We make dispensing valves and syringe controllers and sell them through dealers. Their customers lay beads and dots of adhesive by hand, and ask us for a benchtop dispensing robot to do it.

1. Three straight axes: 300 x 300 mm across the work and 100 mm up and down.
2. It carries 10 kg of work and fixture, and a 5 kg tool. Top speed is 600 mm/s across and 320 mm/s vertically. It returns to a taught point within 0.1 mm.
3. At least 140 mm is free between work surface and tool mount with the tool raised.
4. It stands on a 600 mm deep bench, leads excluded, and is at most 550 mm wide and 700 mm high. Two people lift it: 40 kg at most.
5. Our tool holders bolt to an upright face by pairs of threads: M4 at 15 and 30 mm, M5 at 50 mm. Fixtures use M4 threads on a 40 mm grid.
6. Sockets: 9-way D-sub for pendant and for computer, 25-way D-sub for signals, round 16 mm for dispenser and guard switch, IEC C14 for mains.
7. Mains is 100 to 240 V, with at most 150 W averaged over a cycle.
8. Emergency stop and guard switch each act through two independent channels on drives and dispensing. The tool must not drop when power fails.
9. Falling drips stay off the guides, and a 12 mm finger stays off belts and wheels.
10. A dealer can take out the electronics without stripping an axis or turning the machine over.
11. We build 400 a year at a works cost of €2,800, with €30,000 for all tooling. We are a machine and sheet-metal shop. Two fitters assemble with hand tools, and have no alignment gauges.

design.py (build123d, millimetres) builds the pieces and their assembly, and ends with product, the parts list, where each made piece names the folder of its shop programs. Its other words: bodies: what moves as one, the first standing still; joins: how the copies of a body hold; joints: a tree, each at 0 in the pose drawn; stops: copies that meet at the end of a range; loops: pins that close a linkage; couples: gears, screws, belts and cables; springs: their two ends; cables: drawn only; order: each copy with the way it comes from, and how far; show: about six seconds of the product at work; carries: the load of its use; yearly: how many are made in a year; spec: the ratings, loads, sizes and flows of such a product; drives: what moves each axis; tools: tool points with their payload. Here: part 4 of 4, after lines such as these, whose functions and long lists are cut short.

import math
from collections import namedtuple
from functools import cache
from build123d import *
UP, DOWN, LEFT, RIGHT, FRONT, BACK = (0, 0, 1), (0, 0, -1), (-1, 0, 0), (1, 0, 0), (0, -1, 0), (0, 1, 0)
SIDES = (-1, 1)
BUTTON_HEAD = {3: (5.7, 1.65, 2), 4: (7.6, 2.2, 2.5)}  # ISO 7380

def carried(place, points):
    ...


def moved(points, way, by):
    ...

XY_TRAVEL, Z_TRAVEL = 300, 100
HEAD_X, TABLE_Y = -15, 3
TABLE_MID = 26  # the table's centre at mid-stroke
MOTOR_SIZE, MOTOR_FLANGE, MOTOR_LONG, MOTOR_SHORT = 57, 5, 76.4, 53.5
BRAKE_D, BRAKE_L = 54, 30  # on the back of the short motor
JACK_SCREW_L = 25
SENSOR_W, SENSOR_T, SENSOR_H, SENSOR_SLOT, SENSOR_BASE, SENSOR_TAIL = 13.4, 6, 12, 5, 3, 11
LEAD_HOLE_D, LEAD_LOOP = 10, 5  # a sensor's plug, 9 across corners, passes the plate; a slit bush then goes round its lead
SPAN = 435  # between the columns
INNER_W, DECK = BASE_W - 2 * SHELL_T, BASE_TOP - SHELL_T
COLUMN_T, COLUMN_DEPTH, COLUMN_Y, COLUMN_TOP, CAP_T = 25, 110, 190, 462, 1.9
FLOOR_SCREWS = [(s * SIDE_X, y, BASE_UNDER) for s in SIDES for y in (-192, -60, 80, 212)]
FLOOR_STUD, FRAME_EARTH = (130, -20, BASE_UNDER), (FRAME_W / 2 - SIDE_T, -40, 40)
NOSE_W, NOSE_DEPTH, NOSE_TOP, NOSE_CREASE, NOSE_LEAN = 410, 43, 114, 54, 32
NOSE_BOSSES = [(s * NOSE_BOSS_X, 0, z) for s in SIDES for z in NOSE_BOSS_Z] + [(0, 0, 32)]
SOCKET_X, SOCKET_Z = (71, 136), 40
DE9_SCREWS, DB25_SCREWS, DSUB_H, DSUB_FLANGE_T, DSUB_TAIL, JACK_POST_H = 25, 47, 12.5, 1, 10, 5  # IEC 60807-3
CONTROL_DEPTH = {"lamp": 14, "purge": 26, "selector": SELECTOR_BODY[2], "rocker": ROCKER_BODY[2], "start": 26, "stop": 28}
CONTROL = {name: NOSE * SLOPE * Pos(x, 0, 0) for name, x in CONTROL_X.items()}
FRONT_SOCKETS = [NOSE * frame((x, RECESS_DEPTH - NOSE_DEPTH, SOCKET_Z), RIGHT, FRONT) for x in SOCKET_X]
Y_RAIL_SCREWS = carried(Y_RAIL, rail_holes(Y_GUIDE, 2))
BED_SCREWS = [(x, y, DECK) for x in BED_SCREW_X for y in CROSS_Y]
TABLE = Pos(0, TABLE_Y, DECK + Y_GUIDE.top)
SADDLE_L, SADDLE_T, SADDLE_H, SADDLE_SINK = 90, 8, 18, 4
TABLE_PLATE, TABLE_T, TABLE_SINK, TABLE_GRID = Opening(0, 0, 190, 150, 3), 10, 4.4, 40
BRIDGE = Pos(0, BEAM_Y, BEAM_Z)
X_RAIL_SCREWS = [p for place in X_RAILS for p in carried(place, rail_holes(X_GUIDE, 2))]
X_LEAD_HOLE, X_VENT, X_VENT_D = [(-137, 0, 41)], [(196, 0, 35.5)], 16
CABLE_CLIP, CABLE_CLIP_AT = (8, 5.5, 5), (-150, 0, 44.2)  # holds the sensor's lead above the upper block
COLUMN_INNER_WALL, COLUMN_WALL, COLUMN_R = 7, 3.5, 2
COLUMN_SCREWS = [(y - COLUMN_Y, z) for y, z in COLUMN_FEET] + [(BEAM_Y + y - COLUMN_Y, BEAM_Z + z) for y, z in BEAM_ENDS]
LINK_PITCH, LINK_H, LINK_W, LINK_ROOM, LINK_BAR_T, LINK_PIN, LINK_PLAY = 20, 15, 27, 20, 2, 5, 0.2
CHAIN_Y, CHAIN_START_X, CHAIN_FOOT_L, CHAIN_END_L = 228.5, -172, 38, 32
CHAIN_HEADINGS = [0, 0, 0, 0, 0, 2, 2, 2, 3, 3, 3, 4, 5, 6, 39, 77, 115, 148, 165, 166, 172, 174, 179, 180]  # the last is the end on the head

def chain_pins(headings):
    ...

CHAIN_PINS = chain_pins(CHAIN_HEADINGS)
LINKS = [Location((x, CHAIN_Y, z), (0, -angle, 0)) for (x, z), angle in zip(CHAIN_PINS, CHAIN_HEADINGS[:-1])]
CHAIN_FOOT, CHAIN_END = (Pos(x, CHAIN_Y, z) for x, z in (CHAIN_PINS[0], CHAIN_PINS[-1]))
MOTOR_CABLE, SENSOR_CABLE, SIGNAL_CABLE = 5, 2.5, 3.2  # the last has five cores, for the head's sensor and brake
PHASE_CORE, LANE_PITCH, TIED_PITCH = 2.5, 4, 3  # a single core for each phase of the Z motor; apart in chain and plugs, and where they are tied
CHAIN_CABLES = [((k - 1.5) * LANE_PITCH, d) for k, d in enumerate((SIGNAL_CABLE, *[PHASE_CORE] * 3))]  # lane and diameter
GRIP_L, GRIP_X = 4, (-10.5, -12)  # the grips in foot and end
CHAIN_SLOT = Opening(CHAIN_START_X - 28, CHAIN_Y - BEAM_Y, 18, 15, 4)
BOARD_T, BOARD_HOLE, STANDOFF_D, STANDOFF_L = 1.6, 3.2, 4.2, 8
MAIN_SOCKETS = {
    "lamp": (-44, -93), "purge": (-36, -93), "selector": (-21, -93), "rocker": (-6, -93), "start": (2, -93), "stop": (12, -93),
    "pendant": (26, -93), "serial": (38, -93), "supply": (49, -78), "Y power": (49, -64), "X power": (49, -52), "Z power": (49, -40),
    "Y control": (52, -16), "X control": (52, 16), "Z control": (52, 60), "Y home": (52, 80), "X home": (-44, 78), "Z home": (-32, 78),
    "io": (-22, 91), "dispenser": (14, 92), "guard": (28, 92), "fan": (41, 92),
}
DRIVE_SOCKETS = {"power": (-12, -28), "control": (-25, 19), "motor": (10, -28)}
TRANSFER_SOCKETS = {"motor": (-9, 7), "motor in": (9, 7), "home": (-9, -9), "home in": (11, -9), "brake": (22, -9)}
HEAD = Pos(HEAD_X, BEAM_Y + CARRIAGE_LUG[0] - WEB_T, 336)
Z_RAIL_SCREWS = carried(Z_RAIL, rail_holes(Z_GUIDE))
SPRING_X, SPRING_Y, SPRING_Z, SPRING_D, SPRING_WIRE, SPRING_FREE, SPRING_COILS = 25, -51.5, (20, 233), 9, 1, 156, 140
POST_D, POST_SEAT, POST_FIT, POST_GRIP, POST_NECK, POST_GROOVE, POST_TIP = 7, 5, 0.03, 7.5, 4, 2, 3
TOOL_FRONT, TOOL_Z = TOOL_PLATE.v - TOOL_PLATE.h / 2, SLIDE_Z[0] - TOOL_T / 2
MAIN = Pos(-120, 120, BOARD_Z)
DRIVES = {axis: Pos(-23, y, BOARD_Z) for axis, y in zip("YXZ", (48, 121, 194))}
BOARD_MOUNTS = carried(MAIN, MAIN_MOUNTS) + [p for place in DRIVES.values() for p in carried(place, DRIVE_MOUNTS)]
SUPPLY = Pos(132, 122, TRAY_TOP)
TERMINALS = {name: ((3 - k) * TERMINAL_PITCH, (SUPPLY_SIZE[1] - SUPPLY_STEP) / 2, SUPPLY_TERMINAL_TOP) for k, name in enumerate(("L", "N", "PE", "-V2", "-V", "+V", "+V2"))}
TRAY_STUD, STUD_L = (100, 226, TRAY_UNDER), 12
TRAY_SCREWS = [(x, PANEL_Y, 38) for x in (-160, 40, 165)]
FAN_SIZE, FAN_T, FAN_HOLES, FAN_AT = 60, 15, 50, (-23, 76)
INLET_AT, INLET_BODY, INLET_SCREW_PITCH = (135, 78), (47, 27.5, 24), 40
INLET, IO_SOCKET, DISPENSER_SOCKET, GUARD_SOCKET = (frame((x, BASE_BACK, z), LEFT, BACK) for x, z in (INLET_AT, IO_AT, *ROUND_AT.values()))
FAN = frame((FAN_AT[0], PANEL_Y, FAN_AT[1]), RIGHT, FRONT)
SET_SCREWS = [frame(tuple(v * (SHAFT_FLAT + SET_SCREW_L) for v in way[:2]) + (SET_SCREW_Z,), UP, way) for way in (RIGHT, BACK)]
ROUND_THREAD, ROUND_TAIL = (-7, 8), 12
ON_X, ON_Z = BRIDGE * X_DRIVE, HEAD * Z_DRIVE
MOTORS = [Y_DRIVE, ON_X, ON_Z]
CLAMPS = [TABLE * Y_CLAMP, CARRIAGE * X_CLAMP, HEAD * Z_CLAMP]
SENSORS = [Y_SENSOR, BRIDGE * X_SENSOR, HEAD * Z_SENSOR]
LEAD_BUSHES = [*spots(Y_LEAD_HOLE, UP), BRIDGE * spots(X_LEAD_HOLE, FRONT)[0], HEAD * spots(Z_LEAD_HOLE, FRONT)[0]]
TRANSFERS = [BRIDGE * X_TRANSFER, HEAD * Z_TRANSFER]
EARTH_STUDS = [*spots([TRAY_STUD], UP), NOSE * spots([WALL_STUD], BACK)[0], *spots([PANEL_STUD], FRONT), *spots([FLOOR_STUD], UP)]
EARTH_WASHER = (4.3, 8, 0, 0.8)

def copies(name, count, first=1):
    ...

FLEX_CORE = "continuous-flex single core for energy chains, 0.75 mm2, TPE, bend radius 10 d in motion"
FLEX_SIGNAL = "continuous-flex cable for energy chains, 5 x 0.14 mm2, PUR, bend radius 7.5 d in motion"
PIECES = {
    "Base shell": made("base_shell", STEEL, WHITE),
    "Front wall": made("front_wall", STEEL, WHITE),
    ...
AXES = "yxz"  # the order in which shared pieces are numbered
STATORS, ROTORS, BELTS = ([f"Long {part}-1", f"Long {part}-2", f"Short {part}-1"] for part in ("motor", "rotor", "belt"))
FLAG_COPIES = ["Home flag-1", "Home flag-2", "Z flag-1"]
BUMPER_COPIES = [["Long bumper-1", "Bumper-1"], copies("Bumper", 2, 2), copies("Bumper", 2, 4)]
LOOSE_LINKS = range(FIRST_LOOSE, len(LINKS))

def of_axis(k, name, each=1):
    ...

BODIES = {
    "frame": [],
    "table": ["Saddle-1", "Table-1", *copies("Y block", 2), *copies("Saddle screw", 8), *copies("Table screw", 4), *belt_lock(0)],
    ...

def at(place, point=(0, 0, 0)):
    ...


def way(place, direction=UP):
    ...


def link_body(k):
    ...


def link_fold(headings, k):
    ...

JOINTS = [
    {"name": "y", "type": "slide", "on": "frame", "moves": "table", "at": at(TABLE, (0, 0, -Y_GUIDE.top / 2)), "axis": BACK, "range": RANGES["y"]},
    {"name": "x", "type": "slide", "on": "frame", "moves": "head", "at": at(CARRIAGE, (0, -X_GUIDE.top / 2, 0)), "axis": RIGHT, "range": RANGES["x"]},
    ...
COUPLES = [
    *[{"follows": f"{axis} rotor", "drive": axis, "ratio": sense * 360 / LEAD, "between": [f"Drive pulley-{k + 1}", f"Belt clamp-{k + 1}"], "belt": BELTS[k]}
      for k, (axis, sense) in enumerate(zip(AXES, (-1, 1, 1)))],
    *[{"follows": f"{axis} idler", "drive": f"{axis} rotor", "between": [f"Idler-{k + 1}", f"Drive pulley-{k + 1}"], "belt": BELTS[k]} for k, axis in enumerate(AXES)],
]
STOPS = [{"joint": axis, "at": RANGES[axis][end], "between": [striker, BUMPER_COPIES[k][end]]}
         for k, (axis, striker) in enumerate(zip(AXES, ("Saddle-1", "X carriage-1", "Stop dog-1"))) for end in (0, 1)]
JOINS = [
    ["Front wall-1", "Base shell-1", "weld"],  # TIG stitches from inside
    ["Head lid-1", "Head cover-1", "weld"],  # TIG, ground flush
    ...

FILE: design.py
# ---------------------------------------------------------------- cables


def harness(d, *corners, body="frame", place=Location()):
    """Points of a cable that runs straight from corner to corner, with bends of 3.3 diameters."""
    corners = [Vector(p) for p in carried(place, corners)]
    legs = [b - a for a, b in zip(corners, corners[1:])]
    points = [(corners[0], legs[0])]
    for corner, before, after in zip(corners[1:], legs, legs[1:]):
        back = 3.3 * d * math.tan(math.radians(before.get_angle(after)) / 2)
        points += [(corner - before.normalized() * back, before), (corner + after.normalized() * back, after)]
    points.append((corners[-1], legs[-1]))
    points = [p for p, q in zip(points, points[1:]) if (q[0] - p[0]).length > 1] + points[-1:]
    return [[body, [round(v, 2) for v in p], [round(v, 3) for v in leg.normalized()]] for p, leg in points]


def cable(d, *through, finish="black rubber"):
    return {"d": d, "finish": finish, "through": [point for part in through for point in part]}


def socket(place, sockets, name, lift=0):
    """The mouth of a socket on a board, or a point above it."""
    return tuple(at(place, (*sockets[name], BOARD_T + SOCKET_H + lift)))


def over(point, z):
    return (point[0], point[1], z)


def onto(point, z):
    return over(point, z), point


SOCKET_H, TWO_CORE, WIRE = 6, 3.2, 2.5
OVER_BOARDS, LOW_RUN, UNDER_BAR = 55, 62, 66  # heights of runs that pass under the cross bars
FRONT_LOOP_Y, FRONT_LOOP_TOP, LOOP_W = (-80, -16), 108, 22
TO_MAIN = {name: socket(MAIN, MAIN_SOCKETS, name) for name in MAIN_SOCKETS}
TO_DRIVE = {(axis, name): socket(place, DRIVE_SOCKETS, name) for axis, place in DRIVES.items() for name in DRIVE_SOCKETS}
TO_SUPPLY = {name: tuple(at(SUPPLY, p)) for name, p in TERMINALS.items()}


def front_loop(end, d, lane, z):
    """From its lane, a lead makes a standing turn of spare length ahead of the middle cross bar, and goes on to the main board."""
    x, (near, far) = end[0] + d + 1, FRONT_LOOP_Y
    return (x, lane, z), (x, far, z), (x, far, FRONT_LOOP_TOP), (end[0], near, FRONT_LOOP_TOP), (end[0], near, LOW_RUN), *onto(end, LOW_RUN)

def panel_cable(name, lane, d):
    """From a control, under the front cross bar and along its own lane."""
    start = at(CONTROL[name], (0, 0, -CONTROL_DEPTH[name]))
    knee = (start[0], start[1] + (start[2] - LOW_RUN) / math.tan(math.radians(NOSE_LEAN)), LOW_RUN)
    return cable(d, harness(d, start, knee, (start[0], lane, LOW_RUN), *front_loop(TO_MAIN[name], d, lane, LOW_RUN)), finish="grey plastic")


def front_socket_cable(place, name, lane):
    start = at(place, (0, 0, -DSUB_TAIL))
    return cable(4, harness(4, start, (start[0], lane, SOCKET_Z), *front_loop(TO_MAIN[name], 4, lane, SOCKET_Z)), finish="grey plastic")


def supply_wire(name, k, finish):
    """It stays low and passes behind the Y motor, so that the tray slides with it in place."""
    start, end, z, (x, y) = TO_SUPPLY[name], moved([TO_MAIN["supply"]], RIGHT, 4 * k - 2)[0], 35 - 3 * k, (-56.5, 238.5)
    rise, top = (x, 24 - 3 * k), OVER_BOARDS + 3 * k - 2
    return cable(WIRE, harness(WIRE, start, over(start, 58), (start[0], y, 58), (start[0], y, z), (x, y, z), over(rise, z), over(rise, top), *onto(end, top)), finish=finish)


def jumper(d, start, end, z, finish="grey plastic"):
    return cable(d, harness(d, start, over(start, z), *onto(end, z)), finish=finish)


def rear_cable(d, start, end, knee=None):
    return cable(d, harness(d, start, (start[0], knee or end[1], start[2]), *([over(end, start[2] - 18)] if knee else []), end), finish="grey plastic")


COLUMN_CORE = -(SPAN + COLUMN_INNER_WALL + COLUMN_T - COLUMN_WALL) / 2


def rear_loop(start, lane, turn, width=LOOP_W, z=OVER_BOARDS):
    """From a socket at the rear of the main board, a lead runs forward for its spare length and turns into its lane."""
    return start, over(start, z), (lane + width, 170, z), (lane + width, turn, z), (lane, turn, UNDER_BAR)


def riser(feed, y):
    """Corners from a socket, along the lane in which feed ends, into the left column."""
    return *feed, (feed[-1][0], y, UNDER_BAR), (COLUMN_CORE, y, UNDER_BAR)


def beam_cable(d, feed, name, y, z):
    end = socket(TRANSFERS[0], TRANSFER_SOCKETS, name)
    return cable(d, harness(d, *riser(feed, y), (COLUMN_CORE, y, z), (-190, y, z), (end[0] - 30, 204, end[2]), (end[0], 204, end[2]), end))


def head_cable(kind, lane, d, feed, name, y, turn, k=0):
    """Up the column, out of the beam's top, through every link of the chain and down beside the brake to the head's board. A single core lies k pins from the middle of its plugs."""
    chain_y, chain_z, rise, tied = CHAIN_Y + lane, CHAIN_PINS[0][1] + 1, CHAIN_SLOT.u - 1, lane * TIED_PITCH / LANE_PITCH
    base, upper = riser(feed, y), [(COLUMN_CORE, y, 378), (-208, y, 402), (rise, CHAIN_Y + tied, 434)]
    last, end = at(CHAIN_END, (-CHAIN_END_L / 2, lane, 1)), moved([socket(TRANSFERS[1], TRANSFER_SOCKETS, name)], FRONT, k * LANE_PITCH)[0]
    drop, top = (HEAD_X + turn, end[1]), last[2] + k * TIED_PITCH
    return {"name": kind, **cable(
        d,
        harness(d, *moved(base[:2], RIGHT, k * LANE_PITCH), *moved(base[2:], (1, 0, 1), k * TIED_PITCH), *moved(upper, (1, 0, -1), tied),
                (rise, CHAIN_Y + tied, chain_z), (CHAIN_START_X + GRIP_X[0] - GRIP_L, chain_y, chain_z), (CHAIN_START_X - 4, chain_y, chain_z)),
        [[link_body(n), at(place, (LINK_PITCH / 2, lane, 0)), way(place, RIGHT)] for n, place in enumerate(LINKS)],
        harness(d, *moved([last], RIGHT, 2 * GRIP_L), last, (drop[0], chain_y, top), over(drop, top), over(drop, end[2] + 18), end, body="head"),
    )}


def motor_tail(k, across):
    """Where a motor's lead leaves its side, and a point further out."""
    length = MOTOR_SHORT if k == 2 else MOTOR_LONG
    return [tuple(at(MOTORS[k], (across[0] * r, across[1] * r, 9 - length))) for r in (MOTOR_SIZE / 2, MOTOR_SIZE / 2 + 20)]


Y_TAIL, X_TAIL = motor_tail(0, (1, 0)), motor_tail(1, (1, 0))
Z_TAIL, BRAKE_TAIL = carried(ON_Z, [(6, -MOTOR_SIZE / 2, 9 - MOTOR_SHORT), (19, -19, 6 - MOTOR_SHORT - BRAKE_L)])
X_MOTOR_SOCKET, X_HOME_SOCKET, Z_MOTOR_SOCKET, Z_HOME_SOCKET = (socket(place, TRANSFER_SOCKETS, name) for place in TRANSFERS for name in ("motor", "home"))
X_DRIVE_SOCKET, Z_DRIVE_SOCKET = TO_DRIVE["X", "motor"], TO_DRIVE["Z", "motor"]
X_FEED = (X_DRIVE_SOCKET, over(X_DRIVE_SOCKET, 82), (-178, X_DRIVE_SOCKET[1], 82), (-178, 140, UNDER_BAR))
Z_FEED = (Z_DRIVE_SOCKET, over(Z_DRIVE_SOCKET, LOW_RUN), (8, 140, LOW_RUN), (8, 70, 96), (-166, 70, 96), (-166, 110, 96), (-166, 145, UNDER_BAR))
LEAD_START = (SENSOR_TAIL, 0, SENSOR_BASE / 2)
Y_LEAD, Z_LEAD = ([*carried(sensor, [LEAD_START]), *carried(bush, [(0, 0, LEAD_LOOP), (0, 0, -behind)])]
                  for sensor, bush, behind in zip(SENSORS[::2], LEAD_BUSHES[::2], (DECK - UNDER_BAR, 26)))
X_LEAD = [*carried(SENSORS[1], [LEAD_START]), *carried(BRIDGE, [
    (-178, -SENSOR_BASE / 2, CABLE_CLIP_AT[2]), (CABLE_CLIP_AT[0] + 2, -CABLE_CLIP[2] / 2, CABLE_CLIP_AT[2]),
    *[(X_LEAD_HOLE[0][0] + 1, y, z) for y, z in ((-4, 43), (14.3, 43), (14.3, 20))]])]
INLET_PINS = {name: tuple(at(INLET, (x, 0, -INLET_BODY[2]))) for name, x in (("L", -18), ("N", -8), ("PE", 14))}
TRAY_EARTH, WALL_EARTH, PANEL_EARTH, FLOOR_EARTH = (tuple(at(place, (0, 0, STUD_L))) for place in EARTH_STUDS)
FRAME_LUG = moved([FRAME_EARTH], LEFT, EARTH_WASHER[3] + BUTTON_HEAD[4][1])[0]
EARTH_WIRE = "#9ab820 plastic"

# Rails:
#   95-250 V AC, 4 A: inlet (fuse and switch in the live core) -> power supply
#   Earth, 1.5 mm2: inlet -> rear panel -> tray -> supply case and frame; frame -> shell and bottom plate.
#       Its ring lugs lie under the nuts, and the leads' plugs in their sockets; neither is drawn
#   24 V, 8.4 A: power supply -> main board (fuse 10 A) -> resettable fuse 1.1 A -> lamp, fan, stop loops, brake, home sensors, 8 inputs, 8 outputs
#   24 V switched: soft start -> two force-guided relays in series -> the drive boards and, by a resettable fuse of 0.5 A, the dispense output.
#       X and Y take 2.5 A each (42 W at the belt, 18 W in the windings) and Z 2 A: 195 W in all while every axis speeds up, under 150 W over a cycle
#   Stop loops, one to a relay: a contact of the guard socket -> a contact of the mushroom -> coil. A relay that has dropped stays off until start is pressed
#   5 V, 1 A and 3.3 V, 0.3 A: converter and regulator on the main board -> logic and pendant; each drive board makes its own 3.3 V
# Motors, 5.8 A a phase at most: drive board Y -> Y motor; drive board X -> column -> beam transfer board -> X motor;
#   drive board Z -> three continuous-flex single cores of 0.75 mm2, through column and chain -> head transfer board -> Z motor. They have no encoders
# Z brake, 0.25 A: first stop loop -> two cores of the head's signal cable -> head transfer board -> brake -> a transistor on the main board.
#   Mushroom, guard and mains failure all let it close
# Home sensors take the motors' ways to three inputs of the main board. Each control, socket and the fan has a cable of its own to it.
# Every lead from the machine to the controller is long enough to be plugged with the tray 245 out
CABLES = [
    *[cable(WIRE, harness(WIRE, INLET_PINS[name], (INLET_PINS[name][0], 208, INLET_AT[1]), *onto(TO_SUPPLY[name], LOW_RUN)), finish=colour) for name, colour in (("L", "brown plastic"), ("N", "blue plastic"))],
    *[cable(WIRE, harness(WIRE, *corners), finish=EARTH_WIRE) for corners in (
        (INLET_PINS["PE"], (INLET_PINS["PE"][0], 208, INLET_AT[1]), (PANEL_EARTH[0], 208, INLET_AT[1]), PANEL_EARTH),
        (PANEL_EARTH, (PANEL_EARTH[0], TRAY_EARTH[1], PANEL_EARTH[2]), *onto(TRAY_EARTH, 56)),
        (TRAY_EARTH, over(TRAY_EARTH, LOW_RUN), *onto(TO_SUPPLY["PE"], LOW_RUN)),
        (TRAY_EARTH, over(TRAY_EARTH, 52), (82, TRAY_EARTH[1], 52), (78, 190, 48), (78, -130, 48), (108, -130, 48), (108, FRAME_LUG[1], 48), FRAME_LUG),
        (FRAME_LUG, (165, *FRAME_LUG[1:]), (165, -75, 30), (165, -160, 30), (-80, -160, 30), (WALL_EARTH[0], -178, WALL_EARTH[2]), WALL_EARTH),
        (FRAME_LUG, (172, *FRAME_LUG[1:]), *onto(FLOOR_EARTH, 46)))],
    supply_wire("+V", 0, "red plastic"),
    supply_wire("-V", 1, "black plastic"),
    *[jumper(4, TO_MAIN[f"{axis} power"], TO_DRIVE[axis, "power"], LOW_RUN - 1, "red plastic") for axis in "YXZ"],
    *[jumper(3, TO_MAIN[f"{axis} control"], TO_DRIVE[axis, "control"], OVER_BOARDS) for axis in "YXZ"],
    *[panel_cable(name, -140 + 9 * k, d) for k, (name, d) in enumerate(zip(CONTROL, (TWO_CORE, TWO_CORE, 4.5, TWO_CORE, TWO_CORE, 4.2)))],
    front_socket_cable(FRONT_SOCKETS[0], "pendant", -84),
    front_socket_cable(FRONT_SOCKETS[1], "serial", -72),
    rear_cable(6, tuple(at(IO_SOCKET, (0, 0, -DSUB_TAIL))), TO_MAIN["io"]),
    rear_cable(3, tuple(at(DISPENSER_SOCKET, (0, 0, -ROUND_TAIL))), TO_MAIN["dispenser"], 218),
    rear_cable(3, tuple(at(GUARD_SOCKET, (0, 0, -ROUND_TAIL))), TO_MAIN["guard"], 218),
    *[cable(1.3, harness(1.3, tuple(at(FAN, (-FAN_SIZE / 2, s - 12, FAN_T / 2))), (-66, 241, FAN_AT[1] + s - 12), *onto(moved([TO_MAIN["fan"]], RIGHT, -s)[0], FAN_AT[1] + s - 12)), finish=colour)
      for s, colour in ((1, "red plastic"), (-1, "black plastic"))],
    cable(MOTOR_CABLE, harness(MOTOR_CABLE, Y_TAIL[0], (Y_TAIL[0][0], 110, Y_TAIL[0][2]), (Y_TAIL[0][0], 60, 76), (Y_TAIL[0][0], TO_DRIVE["Y", "motor"][1], 76), *onto(TO_DRIVE["Y", "motor"], 76))),
    cable(SENSOR_CABLE, harness(SENSOR_CABLE, *rear_loop(TO_MAIN["Y home"], -56, 90, -LOOP_W, UNDER_BAR), (-56, 200, UNDER_BAR), *reversed(Y_LEAD))),
    beam_cable(MOTOR_CABLE, X_FEED, "motor in", 190.5, 383),
    beam_cable(SENSOR_CABLE, rear_loop(TO_MAIN["X home"], -172, 45), "home in", 195, 374),
    cable(MOTOR_CABLE, harness(MOTOR_CABLE, *X_TAIL, (0, 222, X_MOTOR_SOCKET[2] + 20), (X_MOTOR_SOCKET[0], 222, X_MOTOR_SOCKET[2] + 10), (X_MOTOR_SOCKET[0], 200, X_MOTOR_SOCKET[2]), X_MOTOR_SOCKET)),
    cable(SENSOR_CABLE, harness(SENSOR_CABLE, *X_LEAD, (-66, 196, 402), (-66, 196, X_HOME_SOCKET[2]), (X_HOME_SOCKET[0], 196, X_HOME_SOCKET[2]), X_HOME_SOCKET)),
    *[head_cable(FLEX_CORE, *core, Z_FEED, "motor in", 199.5, -32, k) for k, core in enumerate(CHAIN_CABLES[1:], -1)],
    head_cable(FLEX_SIGNAL, *CHAIN_CABLES[0], rear_loop(TO_MAIN["Z home"], -160, 55), "home in", 204.5, -26),
    cable(MOTOR_CABLE, harness(MOTOR_CABLE, Z_TAIL, over(Z_MOTOR_SOCKET, Z_TAIL[2] - 10), Z_MOTOR_SOCKET, body="head")),
    cable(SENSOR_CABLE, harness(SENSOR_CABLE, BRAKE_TAIL, socket(TRANSFERS[1], TRANSFER_SOCKETS, "brake"), body="head")),
    cable(SENSOR_CABLE, harness(SENSOR_CABLE, *Z_LEAD, (Z_HOME_SOCKET[0] - 8, Z_HOME_SOCKET[1] - 13, 522), *onto(Z_HOME_SOCKET, 522), body="head")),
]

# ---------------------------------------------------------------- order of assembly


def put(names, start=UP, travel=45):
    return {"put": [names] if isinstance(names, str) else names, "from": [round(v, 4) for v in start], "travel": travel}


def first(name):
    return {"put": [name]}


def group(name, steps, start, travel):
    return [{"group": name, "steps": steps}, put("@" + name, start, travel)]


def both_sides(name, each, travel=45):
    return [put(of_axis(0, name, each), LEFT, travel), put(of_axis(1, name, each), RIGHT, travel)]


def against(direction):
    return [-v for v in direction]


def drive_steps(k):
    """Motor with pulley from behind its plate, then the idler, the belt and its lock from the front, all in plain view."""
    out, n = way(MOTORS[k]), k + 1
    inner, outer = of_axis(k, "Inner ring", 2), of_axis(k, "Outer ring", 2)
    axle = put(f"Idler axle-{n}", out)
    adjuster = [*group(f"{AXES[k]} adjuster", [first(f"Belt adjuster-{n}"), axle], against(out), 45), put(of_axis(k, "Adjuster washer", 2), against(out)),
                put(of_axis(k, "Adjuster screw", 2), against(out)), put(f"Jack block-{n}", against(out)),
                put(of_axis(k, "Jack block screw", 2), against(out)), put(f"Tension screw-{n}", way(MOTORS[k], LEFT), JACK_SCREW_L + 5)]
    return [
        *group(f"{AXES[k]} motor", [{"put": [STATORS[k], ROTORS[k]]}, put(f"Drive pulley-{n}", out),
                                    *[put(name, way(MOTORS[k] * place)) for name, place in zip(of_axis(k, "Set screw", 2), SET_SCREWS)]], against(out), 90),
        put(of_axis(k, "Motor screw", 4), against(out), 90),
        *(adjuster if k < 2 else [axle]),
        *group(f"{AXES[k]} roller", [first(f"Idler-{n}"), put([inner[0], outer[0]], against(out)), put([inner[1], outer[1]], out)], out, 45),
        put(f"Circlip-{n}", out),
        {"put": [BELTS[k]], "in_place": "wound"},  # an endless belt, slipped over the wheels while they are slack
        put(f"Belt anchor-{n}", out), put(f"Belt clamp-{n}", out), put(of_axis(k, "Belt screw", 2), way(CLAMPS[k], BACK), 60),
    ]


def sensor_steps(k):
    out = way(SENSORS[k])
    return [put(f"Home sensor-{k + 1}", out), put(of_axis(k, "Sensor screw", 2), out), put(f"Lead bush-{k + 1}", out)]


def bumper_step(k, end):
    return put(BUMPER_COPIES[k][end], [-SIDES[end] * v for v in (BACK, RIGHT, UP)[k]], 12)


def flag_steps(k):
    back = against(way(MOTORS[k]))
    return [put(FLAG_COPIES[k], back), put(of_axis(k, "Flag screw", 2), back)]


def column_steps(k):
    """A column with its bumper and lower cap goes onto its dowels."""
    side, out = ("Left", "Right")[k], (SIDES[k], 0, 0)
    steps = [first(f"{side} column-1"), put(f"Bumper post-{k + 1}", against(out)), bumper_step(1, k), put(f"Column cap-{k + 1}", DOWN), put(of_axis(k, "Cap screw", 2), DOWN)]
    return [*group(f"{side} column", steps, out, 45), put(of_axis(k, "Column screw", 4), out, 60)]


def earth_steps(k, out):
    return [put(f"Earth stud-{k}", against(out)), put(f"Earth washer-{k}", out), put(f"Earth nut-{k}", out)]


OUT = way(CONTROL["stop"])
NOSE_STEPS = [
    first("Nose-1"), put(copies("Nose insert", len(NOSE_BOSSES)), BACK), put("Warning label-1", FRONT),
    put(["Power lamp-1", "Power lamp lens-1"], OUT), put("Lamp nut-1", against(OUT)),
    put(["Purge switch-1", "Purge button-1", "Purge guard-1"], OUT), put(["Program selector-1", *copies("Selector wheel", 2)], OUT),
    put(["Mode switch-1", "Mode rocker-1"], OUT), put(["Start switch-1", "Start button-1"], OUT),
    put("Stop disc-1", OUT), put(["Stop switch-1", "Stop mushroom-1"], OUT), put(copies("Switch nut", 3), against(OUT)),
    put(["Pendant socket-1", "Pendant socket insert-1"], FRONT), put(["Serial socket-1", "Serial socket insert-1"], FRONT),
    put(copies("Jack post", 4), FRONT), put(copies("Jack nut", 4), BACK),
]
BEAM_STEPS = [
    first("Beam-1"), *both_sides("Beam dowel", 2), put(copies("X rail", 2), FRONT), put(copies("X rail screw", len(X_RAIL_SCREWS)), FRONT),
    *drive_steps(1), put(copies("X block", 2), LEFT, 260), *sensor_steps(1), put("Cable clip-1", FRONT),
    *group("carriage", [first("X carriage-1"), *flag_steps(1)], FRONT, 45), put(copies("Carriage screw", 8), FRONT), put(copies("X clamp screw", 2), FRONT),
    put(copies("Strip post", 4), FRONT), put("Slot grommet-1"),
    put(copies("Board post", 2), BACK, 90), put("Transfer board-1", BACK, 90), put(copies("Transfer board screw", 2), BACK, 90),
]
Z_STEPS = [
    first("Z back plate-1"), put("Z rail-1", FRONT), put(copies("Z rail screw", len(Z_RAIL_SCREWS)), FRONT), *sensor_steps(2), put("Z block-1", UP, 140),
    *group("motor base", [first("Z motor base-1"), put(copies("Spring post", 2), FRONT)], FRONT, 45), put(copies("Lock washer", 4), FRONT), put(copies("Lock screw", 4), FRONT), put(copies("Lift screw", 2)),
    *drive_steps(2), put(copies("Stop block", 2), FRONT), put(copies("Stop block screw", 4), FRONT), bumper_step(2, 0), bumper_step(2, 1),
    *group("slide", [first("Z slide-1"), put("Stop dog-1", BACK), put(copies("Spring pin", 2), FRONT), *flag_steps(2), put(copies("Tool dowel", 2), DOWN),
                     put("Tool plate-1", DOWN), put(copies("Tool plate screw", 2), DOWN)], FRONT, 60),
    put(copies("Slide screw", 4), FRONT), put(copies("Z clamp screw", 2), FRONT), put(copies("Balance spring", 2), FRONT), put("Slide cover-1", FRONT), *both_sides("Slide cover screw", 2),
    put("Wheel shield-1", DOWN), put(copies("Shield screw", 2), DOWN),
    *group("bracket", [first("Chain bracket-1"), put(copies("Head standoff", 2), DOWN), put(copies("Shelf nut", 2), DOWN, 10), put("Transfer board-2"), put(copies("Transfer board screw", 2, 3))], BACK, 70),
    put(copies("Bracket screw", 2), BACK),
]
PANEL_STEPS = [
    first("Rear panel-1"), *earth_steps(3, FRONT), put("Mains inlet-1", BACK), put(copies("Inlet screw", 2), BACK), put(copies("Inlet nut", 2), FRONT),
    put(["Fan-1", "Fan rotor-1"], FRONT), put(copies("Fan screw", 4), BACK), put(copies("Fan nut", 4), FRONT),
    put(["IO socket-1", "IO socket insert-1"], BACK), put(copies("Jack post", 2, 5), BACK), put(copies("Jack nut", 2, 5), FRONT),
    put(["Dispenser socket-1", "Guard socket-1"], BACK), put(copies("Socket nut", 2), FRONT),
]
CONTROLLER_STEPS = [
    first("Controller tray-1"), put(copies("Tray standoff", len(BOARD_MOUNTS)), DOWN), put(copies("Tray nut", len(TRAY_SCREWS)), FRONT, 10), *earth_steps(1, UP),
    put(["Main board-1", *copies("Drive board", 3)]), put(copies("Board screw", len(BOARD_MOUNTS))), put("Power supply-1"), put(copies("Supply screw", 2), DOWN),
    *group("panel", PANEL_STEPS, BACK, 45), put(copies("Tray screw", len(TRAY_SCREWS)), BACK),
]
ORDER = [
    first("Left frame side-1"), put(copies("Cross bar", 3), RIGHT), put(of_axis(0, "Frame screw", 6), LEFT), put("Right frame side-1", RIGHT), put(of_axis(1, "Frame screw", 6), RIGHT),
    put("Earth washer-5", LEFT), put("Earth screw-1", LEFT), put(copies("Bed dowel", 2)),
    *group("bed", [first("Y bed-1"), put("Y rail-1"), put(copies("Y rail screw", len(Y_RAIL_SCREWS))), *drive_steps(0)], UP, 100), put(copies("Bed screw", len(BED_SCREWS))),
    *group("shell", [first("Base shell-1"), put("Front wall-1", FRONT), *earth_steps(2, BACK)], UP, 130),
    *group("nose", NOSE_STEPS, FRONT, 45), put(copies("Nose screw", len(NOSE_BOSSES)), BACK, 12),
    *group("bottom", [first("Bottom plate-1"), *earth_steps(4, UP)], DOWN, 45), put(copies("Bottom screw", len(FLOOR_SCREWS)), DOWN), put(copies("Foot", 4), DOWN), put(copies("Foot screw", 4), DOWN),
    put("Y block-2", FRONT, 290), put("Y block-1", FRONT, 240), *sensor_steps(0),
    *group("saddle", [first("Saddle-1"), *flag_steps(0)], UP, 45), put(copies("Saddle screw", 8)), put(copies("Y clamp screw", 2)),
    put(copies("Cover support", 2)), put(copies("Support screw", 4)), bumper_step(0, 0), bumper_step(0, 1),
    put("Y cover-1"), put(copies("Y cover screw", 4)), put("Table-1"), put(copies("Table screw", 4)),
    *both_sides("Column dowel", 2), *both_sides("Column pad", 1), *column_steps(0),
    *group("beam", BEAM_STEPS, RIGHT, 45), put(of_axis(0, "Beam screw", 4), LEFT, 60), *column_steps(1), put(of_axis(1, "Beam screw", 4), RIGHT, 60),
    put("Beam strip-1", FRONT), put(copies("Strip screw", 4), FRONT), put("Strip label-1", FRONT),
    *group("Z module", Z_STEPS, FRONT, 140), *both_sides("Module screw", 2),
    put("Chain foot-1"), put("Chain end-1"), put(copies("Chain screw", 2) + copies("Shelf screw", 2)), put(copies("Cable grip", 2)),
    *[{"put": [name], "in_place": "opened"} for name in copies("Chain link", len(LINKS))],  # the chain comes in one length, and its end links spring onto their pins
    *group("controller", CONTROLLER_STEPS, BACK, 270), put(copies("Rear panel screw", 4), BACK), put("Shorting plug-1", BACK),
    put("Beam cover-1", BACK), put(copies("Beam cover screw", 6), BACK), put(copies("Column cap", 2, 3)), put(copies("Cap screw", 4, 5)), *both_sides("Hole plug", len(COLUMN_SCREWS)),
    *group("hood", [first("Head cover-1"), put("Head lid-1")], UP, 270), *both_sides("Head cover screw", 2),
]


CLOSING_LINKS = (12, 17)  # these two folds follow from the others


def chain_folds(x):
    """How far each link has folded with the head at x: the loop rolls along by half the head's way."""
    def headings(roll, swell):
        out = []
        for k in range(len(LINKS)):
            u = min(max(k - roll, 0), len(LINKS) - 1e-9)
            angle = CHAIN_HEADINGS[int(u)] + link_fold(CHAIN_HEADINGS, int(u) + 1) * (u % 1)
            out.append(angle + swell * math.sin(math.radians(2 * angle)))
        bow = max(0, 1 - link_fold(out, CLOSING_LINKS[0]))  # the lower run keeps a slight bow
        return [angle + bow * (k >= CLOSING_LINKS[0]) for k, angle in enumerate(out)] + CHAIN_HEADINGS[-1:]

    roll, swell = x / (2 * LINK_PITCH), 0
    for _ in range(20):
        end_x, end_z = chain_pins(headings(roll, swell))[-1]
        roll, swell = roll - (end_x - CHAIN_PINS[-1][0] - x) / (2 * LINK_PITCH), swell - (end_z - CHAIN_PINS[-1][1]) / 2.4
    now = headings(roll, swell)
    return {f"chain {k + 1}": round(link_fold(now, k) - link_fold(CHAIN_HEADINGS, k), 3) for k in LOOSE_LINKS if k not in CLOSING_LINKS}


def run(*stations):
    """Straight moves through (x, y, z, seconds), cut into steps of 20 mm for the chain."""
    steps, here = [], (0, 0, 0)
    for *there, seconds in stations:
        count = max(1, math.ceil(abs(there[0] - here[0]) / 20))
        for k in range(1, count + 1):
            x, y, z = (round(a + (b - a) * k / count, 2) for a, b in zip(here, there))
            steps.append({"move": {"x": x, "y": y, "z": z, **chain_folds(x)}, "seconds": round(seconds / count, 3), "steady": True})
        here = there
    return steps


WORK_X, WORK_Y, RING_R = -HEAD_X, 40, 55
RING = [(WORK_X - RING_R * math.cos(math.radians(a)), WORK_Y + RING_R * math.sin(math.radians(a)), -Z_TRAVEL, 0.11) for a in range(20, 361, 20)]
NEAR_END, FAR_END = ((s * XY_TRAVEL / 2 - HEAD_X, s * XY_TRAVEL / 2 + TABLE_MID - TABLE_Y, 0, 0.7) for s in SIDES)
SHOW = run(NEAR_END, (WORK_X - RING_R, WORK_Y, 0, 0.6), (WORK_X - RING_R, WORK_Y, -Z_TRAVEL, 0.45), *RING, (WORK_X - RING_R, WORK_Y, -70, 0.15),
           *[(WORK_X + 75, WORK_Y + y, z, t) for y in (-55, 55) for z, t in ((-70, 0.35), (-Z_TRAVEL, 0.15), (-70, 0.15))], FAR_END, (0, 0, 0, 0.7))

product = {
    "name": "Benchtop dispensing gantry robot, 300 x 300 x 100",
    "yearly": 400,
    "pieces": PIECES,
    "bodies": BODIES,
    "joins": JOINS,
    "joints": JOINTS,
    "stops": STOPS,
    "loops": [{"between": [link_body(len(LINKS) - 1), "head"], "at": at(CHAIN_END), "axis": BACK}],
    "couples": COUPLES,
    # The standard springs pull 14 N at the top and 43 N at the bottom, and 9 N more by their initial tension.
    "springs": [{"copy": f"Balance spring-{k + 1}", "from": ["slide", at(HEAD, (s * SPRING_X, SPRING_Y, SPRING_Z[0] + POST_D / 2))],
                 "to": ["head", at(HEAD, (s * SPRING_X, SPRING_Y, SPRING_Z[1] - POST_D / 2))]} for k, s in enumerate(SIDES)],
    # Thrust is torque over the pulley's pitch radius of 9.55: holding torque for the peak, and for the rating an estimate of what is left at top speed
    "drives": [{"joint": axis, "by": [STATORS[k], ROTORS[k]], "rated": rated, "peak": peak, "speed": speed, "brake": axis == "z"}
               for k, (axis, rated, peak, speed) in enumerate((("y", 70, 157, 600), ("x", 70, 157, 600), ("z", 65, 94, 320)))],
    "tools": [{"on": "Tool plate-1", "at": at(HEAD, (0, TOOL_FRONT, TOOL_Z)), "payload_kg": 5}, {"on": "Table-1", "at": at(TABLE, (0, 0, SADDLE_H + TABLE_T)), "payload_kg": 10}],
    "carries": [{"on": ["Table-1"], "newtons": 100}, {"on": ["Tool plate-1"], "newtons": 50}],
    "cables": CABLES,
    "order": ORDER,
    "show": SHOW,
    "spec": {"size": [485, 500, 597], "grams": 35000, "volts": 230, "watts": 150},
}
